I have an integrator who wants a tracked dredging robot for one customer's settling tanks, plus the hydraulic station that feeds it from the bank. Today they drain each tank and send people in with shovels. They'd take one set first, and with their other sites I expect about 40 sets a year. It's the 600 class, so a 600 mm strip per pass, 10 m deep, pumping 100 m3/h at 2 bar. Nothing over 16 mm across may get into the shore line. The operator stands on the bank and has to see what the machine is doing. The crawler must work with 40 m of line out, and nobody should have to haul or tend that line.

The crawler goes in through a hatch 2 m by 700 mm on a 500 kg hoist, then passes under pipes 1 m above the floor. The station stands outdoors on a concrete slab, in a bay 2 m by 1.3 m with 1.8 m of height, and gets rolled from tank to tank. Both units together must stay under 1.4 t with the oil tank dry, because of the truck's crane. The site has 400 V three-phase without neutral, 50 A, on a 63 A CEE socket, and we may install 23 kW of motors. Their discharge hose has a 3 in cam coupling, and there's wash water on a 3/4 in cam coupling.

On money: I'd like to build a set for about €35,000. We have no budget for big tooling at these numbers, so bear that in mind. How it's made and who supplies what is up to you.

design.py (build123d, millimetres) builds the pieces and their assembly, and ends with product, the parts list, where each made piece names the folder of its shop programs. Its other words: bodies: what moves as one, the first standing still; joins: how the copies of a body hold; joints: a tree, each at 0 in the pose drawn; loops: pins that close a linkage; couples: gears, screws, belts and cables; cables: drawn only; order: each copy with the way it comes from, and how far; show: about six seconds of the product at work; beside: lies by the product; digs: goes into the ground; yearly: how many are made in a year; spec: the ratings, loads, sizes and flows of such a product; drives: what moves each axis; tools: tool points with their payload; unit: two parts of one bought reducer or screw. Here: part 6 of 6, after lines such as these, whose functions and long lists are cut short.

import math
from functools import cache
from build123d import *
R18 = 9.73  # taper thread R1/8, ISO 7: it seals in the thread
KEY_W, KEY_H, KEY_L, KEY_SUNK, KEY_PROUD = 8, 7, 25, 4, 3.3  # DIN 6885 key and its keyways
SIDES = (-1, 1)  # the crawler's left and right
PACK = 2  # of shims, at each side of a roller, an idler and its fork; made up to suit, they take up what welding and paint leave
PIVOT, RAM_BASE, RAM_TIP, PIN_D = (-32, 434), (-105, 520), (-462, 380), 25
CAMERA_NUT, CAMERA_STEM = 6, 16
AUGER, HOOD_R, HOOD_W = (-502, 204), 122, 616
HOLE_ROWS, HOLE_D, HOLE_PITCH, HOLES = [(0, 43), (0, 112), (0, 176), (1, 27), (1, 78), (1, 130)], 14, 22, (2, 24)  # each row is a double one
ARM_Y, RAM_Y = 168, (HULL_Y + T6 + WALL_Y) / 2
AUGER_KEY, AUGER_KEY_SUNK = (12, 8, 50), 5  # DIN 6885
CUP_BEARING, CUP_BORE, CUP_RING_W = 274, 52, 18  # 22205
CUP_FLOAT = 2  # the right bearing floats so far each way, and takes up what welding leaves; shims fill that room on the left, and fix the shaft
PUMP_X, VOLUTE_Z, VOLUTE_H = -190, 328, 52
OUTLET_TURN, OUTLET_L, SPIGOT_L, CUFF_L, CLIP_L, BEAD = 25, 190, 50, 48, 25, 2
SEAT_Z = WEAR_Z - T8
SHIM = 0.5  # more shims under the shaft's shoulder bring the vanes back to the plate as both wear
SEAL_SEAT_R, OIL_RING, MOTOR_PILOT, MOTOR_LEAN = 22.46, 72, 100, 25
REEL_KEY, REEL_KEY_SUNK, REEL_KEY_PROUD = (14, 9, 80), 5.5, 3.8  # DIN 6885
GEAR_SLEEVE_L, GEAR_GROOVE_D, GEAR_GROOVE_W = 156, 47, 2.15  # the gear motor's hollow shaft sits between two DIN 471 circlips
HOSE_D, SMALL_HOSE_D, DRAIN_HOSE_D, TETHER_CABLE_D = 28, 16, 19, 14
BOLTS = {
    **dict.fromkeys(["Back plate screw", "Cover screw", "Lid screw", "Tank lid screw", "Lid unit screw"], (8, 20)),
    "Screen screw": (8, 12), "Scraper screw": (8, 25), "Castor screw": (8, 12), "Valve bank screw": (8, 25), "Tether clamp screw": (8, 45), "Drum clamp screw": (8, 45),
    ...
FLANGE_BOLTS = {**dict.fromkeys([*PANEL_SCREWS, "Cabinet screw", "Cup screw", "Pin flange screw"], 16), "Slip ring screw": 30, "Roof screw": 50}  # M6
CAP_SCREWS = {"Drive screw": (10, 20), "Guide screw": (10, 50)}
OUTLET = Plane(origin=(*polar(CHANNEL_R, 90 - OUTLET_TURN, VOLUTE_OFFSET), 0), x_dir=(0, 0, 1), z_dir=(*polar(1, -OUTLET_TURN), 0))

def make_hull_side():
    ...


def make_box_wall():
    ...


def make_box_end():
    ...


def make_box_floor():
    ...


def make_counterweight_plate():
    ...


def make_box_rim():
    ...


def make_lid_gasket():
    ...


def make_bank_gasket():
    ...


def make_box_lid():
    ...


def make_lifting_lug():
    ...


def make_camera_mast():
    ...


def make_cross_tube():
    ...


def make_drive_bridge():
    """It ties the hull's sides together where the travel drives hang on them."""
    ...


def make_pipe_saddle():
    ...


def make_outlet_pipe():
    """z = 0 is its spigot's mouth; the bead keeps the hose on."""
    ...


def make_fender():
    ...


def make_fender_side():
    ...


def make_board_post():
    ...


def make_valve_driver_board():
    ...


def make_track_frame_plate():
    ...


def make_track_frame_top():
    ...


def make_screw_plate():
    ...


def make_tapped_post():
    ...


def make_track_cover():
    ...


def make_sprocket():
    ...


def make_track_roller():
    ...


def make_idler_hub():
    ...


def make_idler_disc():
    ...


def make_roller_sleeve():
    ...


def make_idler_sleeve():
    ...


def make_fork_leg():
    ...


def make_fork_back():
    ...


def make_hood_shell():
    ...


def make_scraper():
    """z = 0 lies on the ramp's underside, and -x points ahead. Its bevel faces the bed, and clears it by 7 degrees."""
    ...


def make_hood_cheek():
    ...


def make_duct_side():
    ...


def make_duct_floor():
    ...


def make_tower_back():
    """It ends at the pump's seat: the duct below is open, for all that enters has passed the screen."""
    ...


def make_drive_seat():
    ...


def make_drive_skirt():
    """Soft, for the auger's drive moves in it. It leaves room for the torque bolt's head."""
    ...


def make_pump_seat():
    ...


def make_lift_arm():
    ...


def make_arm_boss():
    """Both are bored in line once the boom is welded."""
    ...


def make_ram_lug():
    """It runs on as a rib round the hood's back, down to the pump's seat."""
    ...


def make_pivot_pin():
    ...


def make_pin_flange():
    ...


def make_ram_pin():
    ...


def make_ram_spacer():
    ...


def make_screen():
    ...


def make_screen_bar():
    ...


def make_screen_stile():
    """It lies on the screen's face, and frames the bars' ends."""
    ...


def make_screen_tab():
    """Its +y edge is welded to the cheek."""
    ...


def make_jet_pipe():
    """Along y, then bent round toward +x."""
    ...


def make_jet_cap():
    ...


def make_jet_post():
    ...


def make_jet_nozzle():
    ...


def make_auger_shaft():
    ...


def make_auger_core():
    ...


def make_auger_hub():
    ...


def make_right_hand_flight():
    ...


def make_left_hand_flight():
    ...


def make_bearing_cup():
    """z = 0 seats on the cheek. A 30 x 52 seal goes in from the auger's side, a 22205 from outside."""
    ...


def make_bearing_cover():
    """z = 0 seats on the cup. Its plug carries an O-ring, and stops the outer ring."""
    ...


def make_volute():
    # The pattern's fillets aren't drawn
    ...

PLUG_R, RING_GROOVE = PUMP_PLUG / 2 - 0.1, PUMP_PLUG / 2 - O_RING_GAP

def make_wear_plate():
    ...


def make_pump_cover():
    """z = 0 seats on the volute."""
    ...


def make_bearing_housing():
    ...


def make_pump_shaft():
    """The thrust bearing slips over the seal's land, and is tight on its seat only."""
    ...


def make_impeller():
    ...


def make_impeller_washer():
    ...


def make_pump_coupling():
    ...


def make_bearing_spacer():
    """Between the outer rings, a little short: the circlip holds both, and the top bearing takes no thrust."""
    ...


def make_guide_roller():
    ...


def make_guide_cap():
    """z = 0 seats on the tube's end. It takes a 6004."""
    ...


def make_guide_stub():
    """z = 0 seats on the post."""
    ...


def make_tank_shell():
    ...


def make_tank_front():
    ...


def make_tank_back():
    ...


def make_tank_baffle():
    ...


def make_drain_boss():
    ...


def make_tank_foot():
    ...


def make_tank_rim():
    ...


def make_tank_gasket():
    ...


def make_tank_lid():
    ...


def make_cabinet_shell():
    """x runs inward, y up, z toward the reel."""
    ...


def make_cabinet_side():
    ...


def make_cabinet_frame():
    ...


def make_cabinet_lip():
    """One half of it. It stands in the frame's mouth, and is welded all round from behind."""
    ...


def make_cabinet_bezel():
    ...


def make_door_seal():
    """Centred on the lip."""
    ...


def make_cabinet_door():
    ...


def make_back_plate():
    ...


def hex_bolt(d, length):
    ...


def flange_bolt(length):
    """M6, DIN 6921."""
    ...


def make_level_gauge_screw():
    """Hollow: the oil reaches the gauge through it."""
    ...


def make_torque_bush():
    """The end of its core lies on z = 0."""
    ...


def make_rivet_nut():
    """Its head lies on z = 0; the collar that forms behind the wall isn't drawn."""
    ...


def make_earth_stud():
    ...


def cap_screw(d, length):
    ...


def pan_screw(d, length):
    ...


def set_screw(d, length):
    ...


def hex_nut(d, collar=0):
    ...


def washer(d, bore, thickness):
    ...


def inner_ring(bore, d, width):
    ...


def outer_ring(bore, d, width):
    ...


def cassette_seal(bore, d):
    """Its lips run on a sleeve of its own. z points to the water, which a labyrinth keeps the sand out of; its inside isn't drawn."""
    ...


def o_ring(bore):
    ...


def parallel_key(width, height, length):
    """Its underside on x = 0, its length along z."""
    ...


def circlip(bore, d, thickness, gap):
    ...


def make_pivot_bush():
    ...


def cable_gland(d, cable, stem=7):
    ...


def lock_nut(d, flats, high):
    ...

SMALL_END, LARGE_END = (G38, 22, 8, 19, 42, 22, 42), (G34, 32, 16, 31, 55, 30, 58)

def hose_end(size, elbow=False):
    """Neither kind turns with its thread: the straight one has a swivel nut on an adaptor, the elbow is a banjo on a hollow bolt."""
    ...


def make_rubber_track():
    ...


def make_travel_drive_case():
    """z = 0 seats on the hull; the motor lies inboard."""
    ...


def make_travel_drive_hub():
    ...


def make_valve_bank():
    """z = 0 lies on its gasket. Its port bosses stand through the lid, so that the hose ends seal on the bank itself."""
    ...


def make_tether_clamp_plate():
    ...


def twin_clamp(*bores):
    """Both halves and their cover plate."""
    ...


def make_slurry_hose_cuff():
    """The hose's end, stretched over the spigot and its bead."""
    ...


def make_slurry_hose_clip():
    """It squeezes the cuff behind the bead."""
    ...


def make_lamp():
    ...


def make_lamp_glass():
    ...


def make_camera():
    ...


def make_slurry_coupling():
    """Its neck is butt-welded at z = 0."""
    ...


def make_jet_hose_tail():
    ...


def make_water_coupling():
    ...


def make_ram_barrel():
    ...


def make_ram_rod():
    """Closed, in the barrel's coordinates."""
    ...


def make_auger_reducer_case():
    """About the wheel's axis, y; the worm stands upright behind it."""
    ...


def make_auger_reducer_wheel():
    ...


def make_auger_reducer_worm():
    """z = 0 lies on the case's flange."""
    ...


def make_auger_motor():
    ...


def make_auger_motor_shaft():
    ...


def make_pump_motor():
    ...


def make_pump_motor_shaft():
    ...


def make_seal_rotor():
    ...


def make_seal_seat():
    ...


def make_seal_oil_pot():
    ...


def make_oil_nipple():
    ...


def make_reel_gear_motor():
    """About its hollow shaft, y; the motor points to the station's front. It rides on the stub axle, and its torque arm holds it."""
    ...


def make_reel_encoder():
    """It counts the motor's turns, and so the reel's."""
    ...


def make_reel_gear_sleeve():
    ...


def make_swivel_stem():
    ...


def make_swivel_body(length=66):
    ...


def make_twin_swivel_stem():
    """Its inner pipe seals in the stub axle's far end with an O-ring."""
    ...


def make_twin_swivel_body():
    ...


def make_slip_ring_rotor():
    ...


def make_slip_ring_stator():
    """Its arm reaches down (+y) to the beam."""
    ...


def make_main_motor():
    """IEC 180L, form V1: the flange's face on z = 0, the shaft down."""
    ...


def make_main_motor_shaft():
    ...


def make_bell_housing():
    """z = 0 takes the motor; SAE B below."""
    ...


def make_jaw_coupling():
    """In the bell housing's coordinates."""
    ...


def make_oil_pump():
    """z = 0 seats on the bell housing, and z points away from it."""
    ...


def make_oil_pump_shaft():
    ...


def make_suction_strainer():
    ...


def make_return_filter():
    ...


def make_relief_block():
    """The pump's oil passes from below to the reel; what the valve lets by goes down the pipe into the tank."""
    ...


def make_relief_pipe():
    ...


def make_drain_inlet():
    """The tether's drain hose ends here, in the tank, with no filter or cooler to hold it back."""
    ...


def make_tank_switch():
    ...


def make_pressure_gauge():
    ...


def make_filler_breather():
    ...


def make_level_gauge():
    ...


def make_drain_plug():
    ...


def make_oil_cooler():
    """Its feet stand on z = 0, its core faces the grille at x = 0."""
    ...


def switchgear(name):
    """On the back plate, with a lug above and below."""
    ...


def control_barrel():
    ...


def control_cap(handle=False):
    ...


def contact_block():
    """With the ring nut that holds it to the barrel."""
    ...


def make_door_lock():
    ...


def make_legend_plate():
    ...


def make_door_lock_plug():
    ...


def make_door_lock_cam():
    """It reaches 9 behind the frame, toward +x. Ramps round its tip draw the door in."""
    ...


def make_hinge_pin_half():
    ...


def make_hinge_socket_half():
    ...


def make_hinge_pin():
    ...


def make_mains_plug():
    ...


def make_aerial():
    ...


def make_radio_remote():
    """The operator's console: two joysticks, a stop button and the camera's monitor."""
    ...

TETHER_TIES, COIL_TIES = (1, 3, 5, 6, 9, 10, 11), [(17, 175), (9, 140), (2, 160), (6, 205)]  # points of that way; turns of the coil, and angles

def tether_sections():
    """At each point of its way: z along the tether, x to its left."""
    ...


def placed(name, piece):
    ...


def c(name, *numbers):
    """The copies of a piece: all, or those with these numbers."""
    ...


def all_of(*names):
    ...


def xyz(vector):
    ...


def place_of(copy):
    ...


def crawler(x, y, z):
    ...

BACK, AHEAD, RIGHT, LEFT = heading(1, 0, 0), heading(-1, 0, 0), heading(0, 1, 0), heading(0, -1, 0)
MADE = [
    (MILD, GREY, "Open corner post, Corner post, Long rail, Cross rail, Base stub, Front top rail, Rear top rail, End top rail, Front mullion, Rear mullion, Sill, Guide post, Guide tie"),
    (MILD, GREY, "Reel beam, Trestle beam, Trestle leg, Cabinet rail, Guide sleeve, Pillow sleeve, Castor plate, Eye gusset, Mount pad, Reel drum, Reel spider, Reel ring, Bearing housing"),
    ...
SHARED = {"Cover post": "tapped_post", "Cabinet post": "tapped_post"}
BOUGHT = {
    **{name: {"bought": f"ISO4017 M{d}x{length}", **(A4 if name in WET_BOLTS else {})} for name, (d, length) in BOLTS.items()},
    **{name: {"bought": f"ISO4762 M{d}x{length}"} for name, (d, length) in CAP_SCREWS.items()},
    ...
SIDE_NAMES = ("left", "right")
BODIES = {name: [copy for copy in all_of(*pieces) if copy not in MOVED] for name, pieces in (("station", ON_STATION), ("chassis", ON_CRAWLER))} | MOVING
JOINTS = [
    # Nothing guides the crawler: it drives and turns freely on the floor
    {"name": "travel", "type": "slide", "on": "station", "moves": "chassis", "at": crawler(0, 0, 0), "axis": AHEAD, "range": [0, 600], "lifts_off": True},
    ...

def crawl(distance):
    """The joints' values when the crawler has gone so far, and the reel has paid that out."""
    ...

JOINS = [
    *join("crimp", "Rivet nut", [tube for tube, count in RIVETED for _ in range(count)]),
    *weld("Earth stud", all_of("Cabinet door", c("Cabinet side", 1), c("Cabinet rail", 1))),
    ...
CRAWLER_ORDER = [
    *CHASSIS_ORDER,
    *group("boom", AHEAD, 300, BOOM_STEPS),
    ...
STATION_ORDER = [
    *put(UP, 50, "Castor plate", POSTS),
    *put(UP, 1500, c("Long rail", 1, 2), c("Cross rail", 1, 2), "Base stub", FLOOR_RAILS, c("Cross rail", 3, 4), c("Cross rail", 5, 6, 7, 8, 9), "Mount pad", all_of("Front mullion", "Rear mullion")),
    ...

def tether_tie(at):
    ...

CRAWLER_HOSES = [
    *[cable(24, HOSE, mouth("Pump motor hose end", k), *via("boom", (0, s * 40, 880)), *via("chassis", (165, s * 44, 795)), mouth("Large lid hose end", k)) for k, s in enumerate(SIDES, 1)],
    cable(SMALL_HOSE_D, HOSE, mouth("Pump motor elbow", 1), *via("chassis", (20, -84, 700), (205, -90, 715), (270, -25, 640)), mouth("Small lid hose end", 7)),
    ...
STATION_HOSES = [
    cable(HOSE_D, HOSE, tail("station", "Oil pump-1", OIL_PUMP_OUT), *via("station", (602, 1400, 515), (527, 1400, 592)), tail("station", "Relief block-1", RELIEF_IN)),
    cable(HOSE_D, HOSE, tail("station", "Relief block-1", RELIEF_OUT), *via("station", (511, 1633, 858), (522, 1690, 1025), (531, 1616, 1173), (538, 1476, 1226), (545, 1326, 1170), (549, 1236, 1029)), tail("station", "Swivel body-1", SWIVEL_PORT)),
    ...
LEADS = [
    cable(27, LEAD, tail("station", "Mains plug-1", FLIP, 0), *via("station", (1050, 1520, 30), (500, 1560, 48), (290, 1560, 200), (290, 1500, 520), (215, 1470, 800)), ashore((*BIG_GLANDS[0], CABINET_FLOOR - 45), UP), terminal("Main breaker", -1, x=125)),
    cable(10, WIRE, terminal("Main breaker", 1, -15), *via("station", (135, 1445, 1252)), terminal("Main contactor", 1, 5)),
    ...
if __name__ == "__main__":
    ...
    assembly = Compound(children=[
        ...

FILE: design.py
        *placed("Reel key", parallel_key(*REEL_KEY)),  # Reel key
        *placed("Reel circlip", circlip(GEAR_GROOVE_D, 57, 2, 7)),  # Reel circlip
        *placed("Reel gear motor", make_reel_gear_motor()),  # Reel gear motor
        *placed("Reel encoder", make_reel_encoder()),  # Reel encoder
        *placed("Reel gear sleeve", make_reel_gear_sleeve()),  # Reel gear sleeve
        *placed("Reel torque bush", make_torque_bush()),  # Reel torque bush
        *placed("Reel torque bolt", hex_bolt(*BOLTS["Reel torque bolt"])),  # Reel torque bolt
        *placed("Reel torque nut", hex_nut(10, 3)),  # Reel torque nut
        *placed("Twin swivel stem", make_twin_swivel_stem()),  # Twin swivel stem
        *placed("Twin swivel body", make_twin_swivel_body()),  # Twin swivel body
        *placed("Swivel stem", make_swivel_stem()),  # Swivel stem
        *placed("Swivel body", make_swivel_body()),  # Swivel body
        *placed("Slip ring rotor", make_slip_ring_rotor()),  # Slip ring rotor
        *placed("Slip ring stator", make_slip_ring_stator()),  # Slip ring stator
        *placed("Slip ring screw", flange_bolt(FLANGE_BOLTS["Slip ring screw"])),  # Slip ring screw
        *placed("Guide roller", make_guide_roller()),  # Guide roller

        *placed("Guide cap", make_guide_cap()),  # Guide cap
        *placed("Guide bearing inner ring", inner_ring(20, 42, 12)),  # Guide bearing inner ring
        *placed("Guide bearing outer ring", outer_ring(20, 42, 12)),  # Guide bearing outer ring
        *placed("Guide stub", make_guide_stub()),  # Guide stub
        *placed("Guide screw", cap_screw(*CAP_SCREWS["Guide screw"])),  # Guide screw
        *placed("Tank shell", make_tank_shell()),  # Tank shell
        *placed("Tank front", make_tank_front()),  # Tank front
        *placed("Tank back", make_tank_back()),  # Tank back
        *placed("Tank baffle", make_tank_baffle()),  # Tank baffle
        *placed("Tank foot", make_tank_foot()),  # Tank foot
        *placed("Tank rim", make_tank_rim()),  # Tank rim
        *placed("Drain boss", make_drain_boss()),  # Drain boss
        *placed("Drain plug", make_drain_plug()),  # Drain plug
        *placed("Level gauge", make_level_gauge()),  # Level gauge
        *placed("Level gauge o ring", o_ring(13)),  # Level gauge o ring
        *placed("Level gauge seal", washer(16, 10.7, 1.5)),  # Level gauge seal
        *placed("Level gauge screw", make_level_gauge_screw()),  # Level gauge screw
        *placed("Level gauge nut", hex_nut(10)),  # Level gauge nut
        *placed("Tank gasket", make_tank_gasket()),  # Tank gasket
        *placed("Tank lid", make_tank_lid()),  # Tank lid
        *placed("Tank lid screw", hex_bolt(*BOLTS["Tank lid screw"])),  # Tank lid screw
        *placed("Foot screw", hex_bolt(*BOLTS["Foot screw"])),  # Foot screw
        *placed("Bell housing", make_bell_housing()),  # Bell housing
        *placed("Main motor", make_main_motor()),  # Main motor
        *placed("Main motor shaft", make_main_motor_shaft()),  # Main motor shaft
        *placed("Main motor screw", hex_bolt(*BOLTS["Main motor screw"])),  # Main motor screw
        *placed("Main motor nut", hex_nut(16)),  # Main motor nut
        *placed("Jaw coupling", make_jaw_coupling()),  # Jaw coupling
        *placed("Coupling set screw", set_screw(8, 8)),  # Coupling set screw
        *placed("Oil pump", make_oil_pump()),  # Oil pump
        *placed("Oil pump shaft", make_oil_pump_shaft()),  # Oil pump shaft
        *placed("Oil pump screw", hex_bolt(*BOLTS["Oil pump screw"])),  # Oil pump screw
        *placed("Suction strainer", make_suction_strainer()),  # Suction strainer
        *placed("Return filter", make_return_filter()),  # Return filter
        *placed("Relief block", make_relief_block()),  # Relief block
        *placed("Relief pipe", make_relief_pipe()),  # Relief pipe
        *placed("Drain inlet", make_drain_inlet()),  # Drain inlet
        *placed("Tank switch", make_tank_switch()),  # Tank switch
        *placed("Pressure gauge", make_pressure_gauge()),  # Pressure gauge
        *placed("Lid unit screw", hex_bolt(*BOLTS["Lid unit screw"])),  # Lid unit screw
        *placed("Filler breather", make_filler_breather()),  # Filler breather
        *placed("Oil cooler", make_oil_cooler()),  # Oil cooler
        *placed("Cabinet shell", make_cabinet_shell()),  # Cabinet shell
        *placed("Cabinet side", make_cabinet_side()),  # Cabinet side
        *placed("Cabinet frame", make_cabinet_frame()),  # Cabinet frame
        *placed("Cabinet lip", make_cabinet_lip()),  # Cabinet lip
        *placed("Cabinet bezel", make_cabinet_bezel()),  # Cabinet bezel
        *placed("Cabinet post", make_tapped_post()),  # Cabinet post
        *placed("Cabinet screw", flange_bolt(FLANGE_BOLTS["Cabinet screw"])),  # Cabinet screw
        *placed("Back plate", make_back_plate()),  # Back plate
        *placed("Back plate screw", hex_bolt(*BOLTS["Back plate screw"])),  # Back plate screw
        *placed("Main breaker", switchgear("Main breaker")),  # Main breaker
        *placed("Main contactor", switchgear("Main contactor")),  # Main contactor
        *placed("Soft starter", switchgear("Soft starter")),  # Soft starter
        *placed("Power supply", switchgear("Power supply")),  # Power supply
        *placed("Reel contactor", switchgear("Reel contactor")),  # Reel contactor
        *placed("Safety relay", switchgear("Safety relay")),  # Safety relay
        *placed("Radio controller", switchgear("Radio controller")),  # Radio controller
        *placed("Fan relay", switchgear("Fan relay")),  # Fan relay
        *placed("Branch breaker", switchgear("Branch breaker")),  # Branch breaker
        *placed("Earth bar", switchgear("Earth bar")),  # Earth bar
        *placed("Switchgear screw", pan_screw(4, 8)),  # Switchgear screw
        *placed("Big gland", cable_gland(40, 27)),  # Big gland
        *placed("Big gland nut", lock_nut(40, 46, 4)),  # Big gland nut
        *placed("Small gland", cable_gland(16, 9)),  # Small gland
        *placed("Small gland nut", lock_nut(16, 20, 4)),  # Small gland nut
        *placed("Aerial", make_aerial()),  # Aerial
        *placed("Door seal", make_door_seal()),  # Door seal
        *placed("Cabinet door", make_cabinet_door()),  # Cabinet door
        *placed("Hinge pin half", make_hinge_pin_half()),  # Hinge pin half
        *placed("Hinge socket half", make_hinge_socket_half()),  # Hinge socket half
        *placed("Hinge pin", make_hinge_pin()),  # Hinge pin
        *placed("Door lock", make_door_lock()),  # Door lock
        *placed("Door lock nut", lock_nut(19, 22, 4)),  # Door lock nut
        *placed("Door lock plug", make_door_lock_plug()),  # Door lock plug
        *placed("Door lock cam", make_door_lock_cam()),  # Door lock cam
        *placed("Lock screw", pan_screw(4, 8)),  # Lock screw
        *placed("Signal lamp barrel", control_barrel()),  # Signal lamp barrel
        *placed("Red lamp lens", control_cap()),  # Red lamp lens
        *placed("Green lamp lens", control_cap()),  # Green lamp lens
        *placed("Signal lamp block", contact_block()),  # Signal lamp block
        *placed("Selector barrel", control_barrel()),  # Selector barrel
        *placed("Selector handle", control_cap(True)),  # Selector handle
        *placed("Selector block", contact_block()),  # Selector block
        *placed("Push button barrel", control_barrel()),  # Push button barrel
        *placed("Green button", control_cap()),  # Green button
        *placed("Red stop button", control_cap()),  # Red stop button
        *placed("Push button block", contact_block()),  # Push button block
        *placed("Legend plate", make_legend_plate()),  # Legend plate
        *placed("Earth stud", make_earth_stud()),  # Earth stud
        *placed("Mains plug", make_mains_plug()),  # Mains plug
        *placed("Radio remote", make_radio_remote()),  # Radio remote
        *placed("Rivet nut", make_rivet_nut()),  # Rivet nut
        *placed("Hull side", make_hull_side()),  # Hull side
        *placed("Box wall", make_box_wall()),  # Box wall
        *placed("Box end", make_box_end()),  # Box end
        *placed("Box floor", make_box_floor()),  # Box floor
        *placed("Box rim", make_box_rim()),  # Box rim
        *placed("Counterweight plate", make_counterweight_plate()),  # Counterweight plate
        *placed("Counterweight screw", hex_bolt(*BOLTS["Counterweight screw"])),  # Counterweight screw
        *placed("Counterweight nut", hex_nut(10, 3)),  # Counterweight nut
        *placed("Cross tube", make_cross_tube()),  # Cross tube
        *placed("Drive bridge", make_drive_bridge()),  # Drive bridge
        *placed("Pipe saddle", make_pipe_saddle()),  # Pipe saddle
        *placed("Outlet pipe", make_outlet_pipe()),  # Outlet pipe
        *placed("Slurry coupling", make_slurry_coupling()),  # Slurry coupling
        *placed("Fender", make_fender()),  # Fender
        *placed("Fender side", make_fender_side()),  # Fender side
        *placed("Board post", make_board_post()),  # Board post
        *placed("Valve driver board", make_valve_driver_board()),  # Valve driver board
        *placed("Board screw", pan_screw(3, 8)),  # Board screw
        *placed("Lamp", make_lamp()),  # Lamp
        *placed("Lamp glass", make_lamp_glass()),  # Lamp glass
        *placed("Lamp screw", cap_screw(5, 10)),  # Lamp screw
        *placed("Lamp gland", cable_gland(16, 8)),  # Lamp gland
        *placed("Lid gasket", make_lid_gasket()),  # Lid gasket
        *placed("Box lid", make_box_lid()),  # Box lid
        *placed("Lid seal washer", washer(14, 8.7, 1)),  # Lid seal washer
        *placed("Lid screw", hex_bolt(*BOLTS["Lid screw"])),  # Lid screw
        *placed("Lifting lug", make_lifting_lug()),  # Lifting lug
        *placed("Water coupling", make_water_coupling()),  # Water coupling
        *placed("Water coupling nut", lock_nut(24, 32, 7)),  # Water coupling nut
        *placed("Camera mast", make_camera_mast()),  # Camera mast
        *placed("Camera", make_camera()),  # Camera
        *placed("Camera nut", lock_nut(20, 26, CAMERA_NUT)),  # Camera nut
        *placed("Mast gland", cable_gland(16, 8)),  # Mast gland
        *placed("Tether gland", cable_gland(25, TETHER_CABLE_D)),  # Tether gland
        *placed("Tether clamp plate", make_tether_clamp_plate()),  # Tether clamp plate
        *placed("Tether clamp", twin_clamp(HOSE_D, HOSE_D)),  # Tether clamp
        *placed("Lead clamp", twin_clamp(DRAIN_HOSE_D, TETHER_CABLE_D)),  # Lead clamp
        *placed("Tether clamp screw", hex_bolt(*BOLTS["Tether clamp screw"])),  # Tether clamp screw
        *placed("Bank gasket", make_bank_gasket()),  # Bank gasket
        *placed("Valve bank", make_valve_bank()),  # Valve bank
        *placed("Valve bank screw", hex_bolt(*BOLTS["Valve bank screw"])),  # Valve bank screw
        *placed("Small lid hose end", hose_end(SMALL_END)),  # Small lid hose end
        *placed("Small lid elbow", hose_end(SMALL_END, True)),  # Small lid elbow
        *placed("Large lid hose end", hose_end(LARGE_END)),  # Large lid hose end
        *placed("Large lid elbow", hose_end(LARGE_END, True)),  # Large lid elbow
        *placed("Track frame plate", make_track_frame_plate()),  # Track frame plate
        *placed("Track frame top", make_track_frame_top()),  # Track frame top
        *placed("Screw plate", make_screw_plate()),  # Screw plate
        *placed("Cover post", make_tapped_post()),  # Cover post
        *placed("Track cover", make_track_cover()),  # Track cover
        *placed("Cover screw", hex_bolt(*BOLTS["Cover screw"])),  # Cover screw
        *placed("Travel drive case", make_travel_drive_case()),  # Travel drive case
        *placed("Travel drive hub", make_travel_drive_hub()),  # Travel drive hub
        *placed("Drive screw", cap_screw(*CAP_SCREWS["Drive screw"])),  # Drive screw
        *placed("Drive elbow", hose_end(SMALL_END, True)),  # Drive elbow
        *placed("Sprocket", make_sprocket()),  # Sprocket
        *placed("Sprocket screw", hex_bolt(*BOLTS["Sprocket screw"])),  # Sprocket screw
        *placed("Track roller", make_track_roller()),  # Track roller
        *placed("Roller sleeve", make_roller_sleeve()),  # Roller sleeve
        *placed("Idler hub", make_idler_hub()),  # Idler hub
        *placed("Idler disc", make_idler_disc()),  # Idler disc
        *placed("Idler sleeve", make_idler_sleeve()),  # Idler sleeve
        *placed("Wheel bearing inner ring", inner_ring(20, 42, 12)),  # Wheel bearing inner ring
        *placed("Wheel bearing outer ring", outer_ring(20, 42, 12)),  # Wheel bearing outer ring
        *placed("Wheel seal", cassette_seal(20, 42)),  # Wheel seal
        *placed("Axle shim", washer(24, 13, PACK)),  # Axle shim
        *placed("Axle bolt", hex_bolt(*BOLTS["Axle bolt"])),  # Axle bolt
        *placed("Axle nut", hex_nut(12, 3.6)),  # Axle nut
        *placed("Fork leg", make_fork_leg()),  # Fork leg
        *placed("Fork back", make_fork_back()),  # Fork back
        *placed("Tension screw", hex_bolt(*BOLTS["Tension screw"])),  # Tension screw
        *placed("Tension nut", hex_nut(16)),  # Tension nut
        *placed("Rubber track", make_rubber_track()),  # Rubber track
        *placed("Hood shell", make_hood_shell()),  # Hood shell
        *placed("Hood cheek", make_hood_cheek()),  # Hood cheek
        *placed("Scraper", make_scraper()),  # Scraper
        *placed("Scraper screw", hex_bolt(*BOLTS["Scraper screw"])),  # Scraper screw
        *placed("Scraper nut", hex_nut(8, 2.4)),  # Scraper nut
        *placed("Duct side", make_duct_side()),  # Duct side
        *placed("Duct floor", make_duct_floor()),  # Duct floor
        *placed("Tower back", make_tower_back()),  # Tower back
        *placed("Drive seat", make_drive_seat()),  # Drive seat
        *placed("Drive skirt", make_drive_skirt()),  # Drive skirt
        *placed("Pump seat", make_pump_seat()),  # Pump seat
        *placed("Lift arm", make_lift_arm()),  # Lift arm
        *placed("Arm boss", make_arm_boss()),  # Arm boss
        *placed("Pivot bush", make_pivot_bush()),  # Pivot bush
        *placed("Pivot pin", make_pivot_pin()),  # Pivot pin
        *placed("Pin flange", make_pin_flange()),  # Pin flange
        *placed("Pin flange screw", flange_bolt(FLANGE_BOLTS["Pin flange screw"])),  # Pin flange screw
        *placed("Ram lug", make_ram_lug()),  # Ram lug
        *placed("Ram barrel", make_ram_barrel()),  # Ram barrel
        *placed("Ram rod", make_ram_rod()),  # Ram rod
        *placed("Ram elbow", hose_end(SMALL_END, True)),  # Ram elbow
        *placed("Ram pin", make_ram_pin()),  # Ram pin
        *placed("Ram spacer", make_ram_spacer()),  # Ram spacer
        *placed("Ram pin circlip", circlip(23.9, 30, 1.2, 4.2)),  # Ram pin circlip
        *placed("Screen", make_screen()),  # Screen
        *placed("Screen bar", make_screen_bar()),  # Screen bar
        *placed("Screen stile", make_screen_stile()),  # Screen stile
        *placed("Screen tab", make_screen_tab()),  # Screen tab
        *placed("Screen screw", hex_bolt(*BOLTS["Screen screw"])),  # Screen screw
        *placed("Jet post", make_jet_post()),  # Jet post
        *placed("Jet pipe", make_jet_pipe()),  # Jet pipe
        *placed("Jet cap", make_jet_cap()),  # Jet cap
        *placed("Jet hose tail", make_jet_hose_tail()),  # Jet hose tail
        *placed("Jet nozzle", make_jet_nozzle()),  # Jet nozzle
        *placed("Auger shaft", make_auger_shaft()),  # Auger shaft
        *placed("Auger key", parallel_key(*AUGER_KEY)),  # Auger key
        *placed("Auger core", make_auger_core()),  # Auger core
        *placed("Auger hub", make_auger_hub()),  # Auger hub
        *placed("Auger circlip", circlip(37.5, 46.5, 1.75, 6)),  # Auger circlip
        *placed("Right hand flight", make_right_hand_flight()),  # Right hand flight
        *placed("Left hand flight", make_left_hand_flight()),  # Left hand flight
        *placed("Bearing cup", make_bearing_cup()),  # Bearing cup
        *placed("Bearing cover", make_bearing_cover()),  # Bearing cover
        *placed("Cover o ring", o_ring(47)),  # Cover o ring
        *placed("Cup screw", flange_bolt(FLANGE_BOLTS["Cup screw"])),  # Cup screw
        *placed("Auger bearing inner ring", inner_ring(25, CUP_BORE, CUP_RING_W)),  # Auger bearing inner ring
        *placed("Auger bearing outer ring", outer_ring(25, CUP_BORE, CUP_RING_W)),  # Auger bearing outer ring
        *placed("Auger bearing circlip", circlip(23.9, 30, 1.2, 4.2)),  # Auger bearing circlip
        *placed("Auger shim", washer(CUP_BORE - 0.1, 42, CUP_FLOAT)),  # Auger shim
        *placed("Auger seal", cassette_seal(30, CUP_BORE)),  # Auger seal
        *placed("Auger reducer case", make_auger_reducer_case()),  # Auger reducer case
        *placed("Auger reducer wheel", make_auger_reducer_wheel()),  # Auger reducer wheel
        *placed("Auger reducer worm", make_auger_reducer_worm()),  # Auger reducer worm
        *placed("Auger torque bush", make_torque_bush()),  # Auger torque bush
        *placed("Auger torque bolt", hex_bolt(*BOLTS["Auger torque bolt"])),  # Auger torque bolt
        *placed("Auger torque nut", hex_nut(10, 3)),  # Auger torque nut
        *placed("Reducer o ring", o_ring(82)),  # Reducer o ring
        *placed("Auger motor", make_auger_motor()),  # Auger motor
        *placed("Auger motor shaft", make_auger_motor_shaft()),  # Auger motor shaft
        *placed("Auger motor screw", hex_bolt(*BOLTS["Auger motor screw"])),  # Auger motor screw
        *placed("Auger motor elbow", hose_end(SMALL_END, True)),  # Auger motor elbow
        *placed("Volute", make_volute()),  # Volute
        *placed("Wear plate", make_wear_plate()),  # Wear plate
        *placed("Pump seat screw", hex_bolt(*BOLTS["Pump seat screw"])),  # Pump seat screw
        *placed("Pump cover", make_pump_cover()),  # Pump cover
        *placed("Pump cover screw", hex_bolt(*BOLTS["Pump cover screw"])),  # Pump cover screw
        *placed("Plug o ring", o_ring(2 * RING_GROOVE - 0.2)),  # Plug o ring
        *placed("Oil room o ring", o_ring(OIL_RING)),  # Oil room o ring
        *placed("Motor o ring", o_ring(MOTOR_PILOT)),  # Motor o ring
        *placed("Slurry hose clip", make_slurry_hose_clip()),  # Slurry hose clip
        *placed("Slurry hose cuff", make_slurry_hose_cuff()),  # Slurry hose cuff
        *placed("Bearing housing", make_bearing_housing()),  # Bearing housing
        *placed("Housing screw", hex_bolt(*BOLTS["Housing screw"])),  # Housing screw
        *placed("Pump shaft", make_pump_shaft()),  # Pump shaft
        *placed("Pump key", parallel_key(KEY_W, KEY_H, KEY_L)),  # Pump key
        *placed("Impeller", make_impeller()),  # Impeller
        *placed("Impeller shim", washer(35, 25, SHIM)),  # Impeller shim
        *placed("Impeller washer", make_impeller_washer()),  # Impeller washer
        *placed("Impeller screw", hex_bolt(*BOLTS["Impeller screw"])),  # Impeller screw
        *placed("Seal seat", make_seal_seat()),  # Seal seat
        *placed("Seal rotor", make_seal_rotor()),  # Seal rotor
        *placed("Thrust bearing inner ring", inner_ring(30, 62, 23.8)),  # Thrust bearing inner ring
        *placed("Thrust bearing outer ring", outer_ring(30, 62, 23.8)),  # Thrust bearing outer ring
        *placed("Top bearing inner ring", inner_ring(30, 62, 16)),  # Top bearing inner ring
        *placed("Top bearing outer ring", outer_ring(30, 62, 16)),  # Top bearing outer ring
        *placed("Housing circlip", circlip(55, 65, 2, 8.1)),  # Housing circlip
        *placed("Pump coupling", make_pump_coupling()),  # Pump coupling
        *placed("Bearing spacer", make_bearing_spacer()),  # Bearing spacer
        *placed("Pump motor", make_pump_motor()),  # Pump motor
        *placed("Pump motor shaft", make_pump_motor_shaft()),  # Pump motor shaft
        *placed("Pump motor screw", hex_bolt(*BOLTS["Pump motor screw"])),  # Pump motor screw
        *placed("Pump motor hose end", hose_end(LARGE_END)),  # Pump motor hose end
        *placed("Pump motor elbow", hose_end(SMALL_END, True)),  # Pump motor elbow
        *placed("Oil nipple", make_oil_nipple()),  # Oil nipple
        *placed("Oil vent plug", set_screw(R18, 8)),  # Oil vent plug
        *placed("Seal oil pot", make_seal_oil_pot()),  # Seal oil pot
        *placed("Oil pot nut", hex_nut(10)),  # Oil pot nut
    ])

product = {
    "name": "Underwater tracked dredging robot",
    "yearly": 40,
    "pieces": {
        **{name: {"folder": SHARED.get(name, name.lower().replace(" ", "_")), "material": material, "finish": finish} for material, finish, names in MADE for name in names.split(", ")},
        **BOUGHT,
    },
    "bodies": BODIES,
    "joins": JOINS,
    "joints": JOINTS,
    "loops": [{"between": [f"{name} rod", "boom"], "at": crawler(RAM_TIP[0], s * RAM_Y, RAM_TIP[1]), "axis": RIGHT} for s, name in zip(SIDES, SIDE_NAMES)],
    "couples": [
        *[{"follows": f"{name} idler", "drive": f"{name} track", "between": [f"Idler disc-{k}", f"Sprocket-{k}"], "belt": f"Rubber track-{k}"} for k, name in enumerate(SIDE_NAMES, 1)],
        {"follows": "auger worm", "drive": "auger", "ratio": 7.5, "between": ["Auger reducer worm-1", "Auger reducer wheel-1"], "unit": True},
    ],
    "drives": [  # each speed is that axis's highest; they share the oil
        *[{"joint": f"{name} track", "by": [f"Travel drive case-{k}", f"Travel drive hub-{k}"], "rated": 450, "peak": 700, "speed": 252, "brake": True} for k, name in enumerate(SIDE_NAMES, 1)],
        {"joint": "lift", "by": ["Ram barrel-1", "Ram rod-1"], "rated": 1850, "peak": 2600, "speed": 9, "brake": True},
        {"joint": "auger", "by": ["Auger motor-1", "Auger motor shaft-1"], "rated": 300, "peak": 450, "speed": 360},
        {"joint": "impeller", "by": ["Pump motor-1", "Pump motor shaft-1"], "rated": 46, "peak": 55, "speed": 13500},
        {"joint": "reel", "by": ["Reel gear motor-1", "Reel gear sleeve-1"], "rated": 440, "peak": 440, "speed": 54, "brake": True},  # its inverter limits the torque there, and its brake slips at the same
        {"joint": "oil pump", "by": ["Main motor-1", "Main motor shaft-1"], "rated": 143, "peak": 300, "speed": 8820},
    ],
    "tools": [{"on": "Hood shell-1", "at": crawler(AUGER[0], 0, AUGER[1]), "payload_kg": 15}],
    "digs": all_of("Hood shell", "Hood cheek", "Scraper", "Scraper screw", "Scraper nut", "Screen", "Screen bar", "Screen stile", "Screen tab", "Screen screw", "Duct side", "Duct floor"),
    "beside": c("Radio remote"),
    # Supply rails, and what hangs on them:
    #   400 V, 3 phases, no neutral, 50 A: plug, 4 x 16 mm2, breaker 63 A; contactor and soft starter, 4 x 10 mm2, main motor 41 A.
    #   Behind the 6 A branch breaker, all on three phases: the reel's contactor, 4 x 1.5 mm2 and a bus pair, inverter and gear motor
    #   2.2 A; fan contactor, cooler fan 0.35 A; power supply.
    #   Earth: the mains cable's core to the earth bar; from it the studs on box, door and frame, and each motor cable's core.
    #   24 V, 10 A, from the power supply: controller, safety relay, the tank's switch, the door's three lamps, two selectors and five buttons.
    #   Stop chain, hard-wired in two channels: both red buttons and the remote's stop output, to the safety relay. Its contacts feed the
    #   coils of the main and the reel's contactor, and the tether's 24 V; it stays off until a green button resets it.
    #   24 V, 5 A: safety relay, slip ring, tether 2 x 4 mm2, driver board; from it nine valve coils (0.85 A each, four at once), two lamps
    #   (0.75 A each) and the camera (0.15 A). RS-485 and video take the same way to the controller, and its aerial's to the remote.
    #   The reel's inverter holds a torque, not a speed: 90 to 130 N m, by the coil's radius that the encoder's count gives, for a pull of
    #   0.4 kN. The crawler draws the tether off against it, and slack is wound in, whatever the tracks slip. The controller holds the
    #   tracks to 9 rpm of the reel, and stops them with three turns left on the drum. The inverter lifts the motor's brake; winding in
    #   by the remote pulls 1.3 to 2.2 kN at most. The tank's switch stops the main motor on low or hot oil.
    #   Oil, ISO VG 32, 16 MPa, 70 l/min: pump, relief block (its own pipe back to the tank), union, tether, valve bank; back by tether,
    #   union, cooler and filter. The lines and the bank leave 13.4 MPa at the motors. Dredging takes 54 l/min for the pump's motor
    #   (2250 rpm, 23.6 m/s at the vanes' tips: 3 bar shut off, 100 m3/h at 2 bar), 13 for the auger's (33 rpm) and 3 for the tracks
    #   (3 m/min), whose brakes lift with the pressure. The sections of lift and auger relieve at 10 MPa.
    #   Case drain, 2 l/min at 0.25 MPa when cold: the three piston motors, the bank's drain gallery, the tether's DN12 hose, the twin
    #   union's inner pipe, the tank.
    "cables": CRAWLER_HOSES + STATION_HOSES + LEADS + [tether_tie(tether_sections()[k]) for k in TETHER_TIES],
    "order": CRAWLER_ORDER + STATION_ORDER,
    "show": [
        {"move": {"lift": 25, "oil pump": 720}, "seconds": 1.2},
        {"light": True, "seconds": 0.3},
        {"move": {**crawl(300), "oil pump": 1440}, "seconds": 1.5},
        {"move": {"lift": 0, "auger": 180, "impeller": 720, "oil pump": 2160}, "seconds": 1},
        {"move": {**crawl(600), "auger": 900, "impeller": 3600, "oil pump": 3600}, "seconds": 2, "steady": True},
    ],
    "spec": {"grams": 1250000, "depth_m": 10, "volts": 400, "watts": 23000,
             "loads": [{"joint": "lift", "newton_metres": 1850}, {"joint": "auger", "newton_metres": 300}, {"in": "Volute-1", "bar": 3}],
             "flows": [{"of": "water", "bar": 3, "in": crawler(PUMP_X, 0, SEAT_Z - 20), "out": xyz((place_of("Volute-1") * OUTLET.location * Pos(0, 0, OUTLET_L - 5)).position), "bore": HOLE_D}]},
}
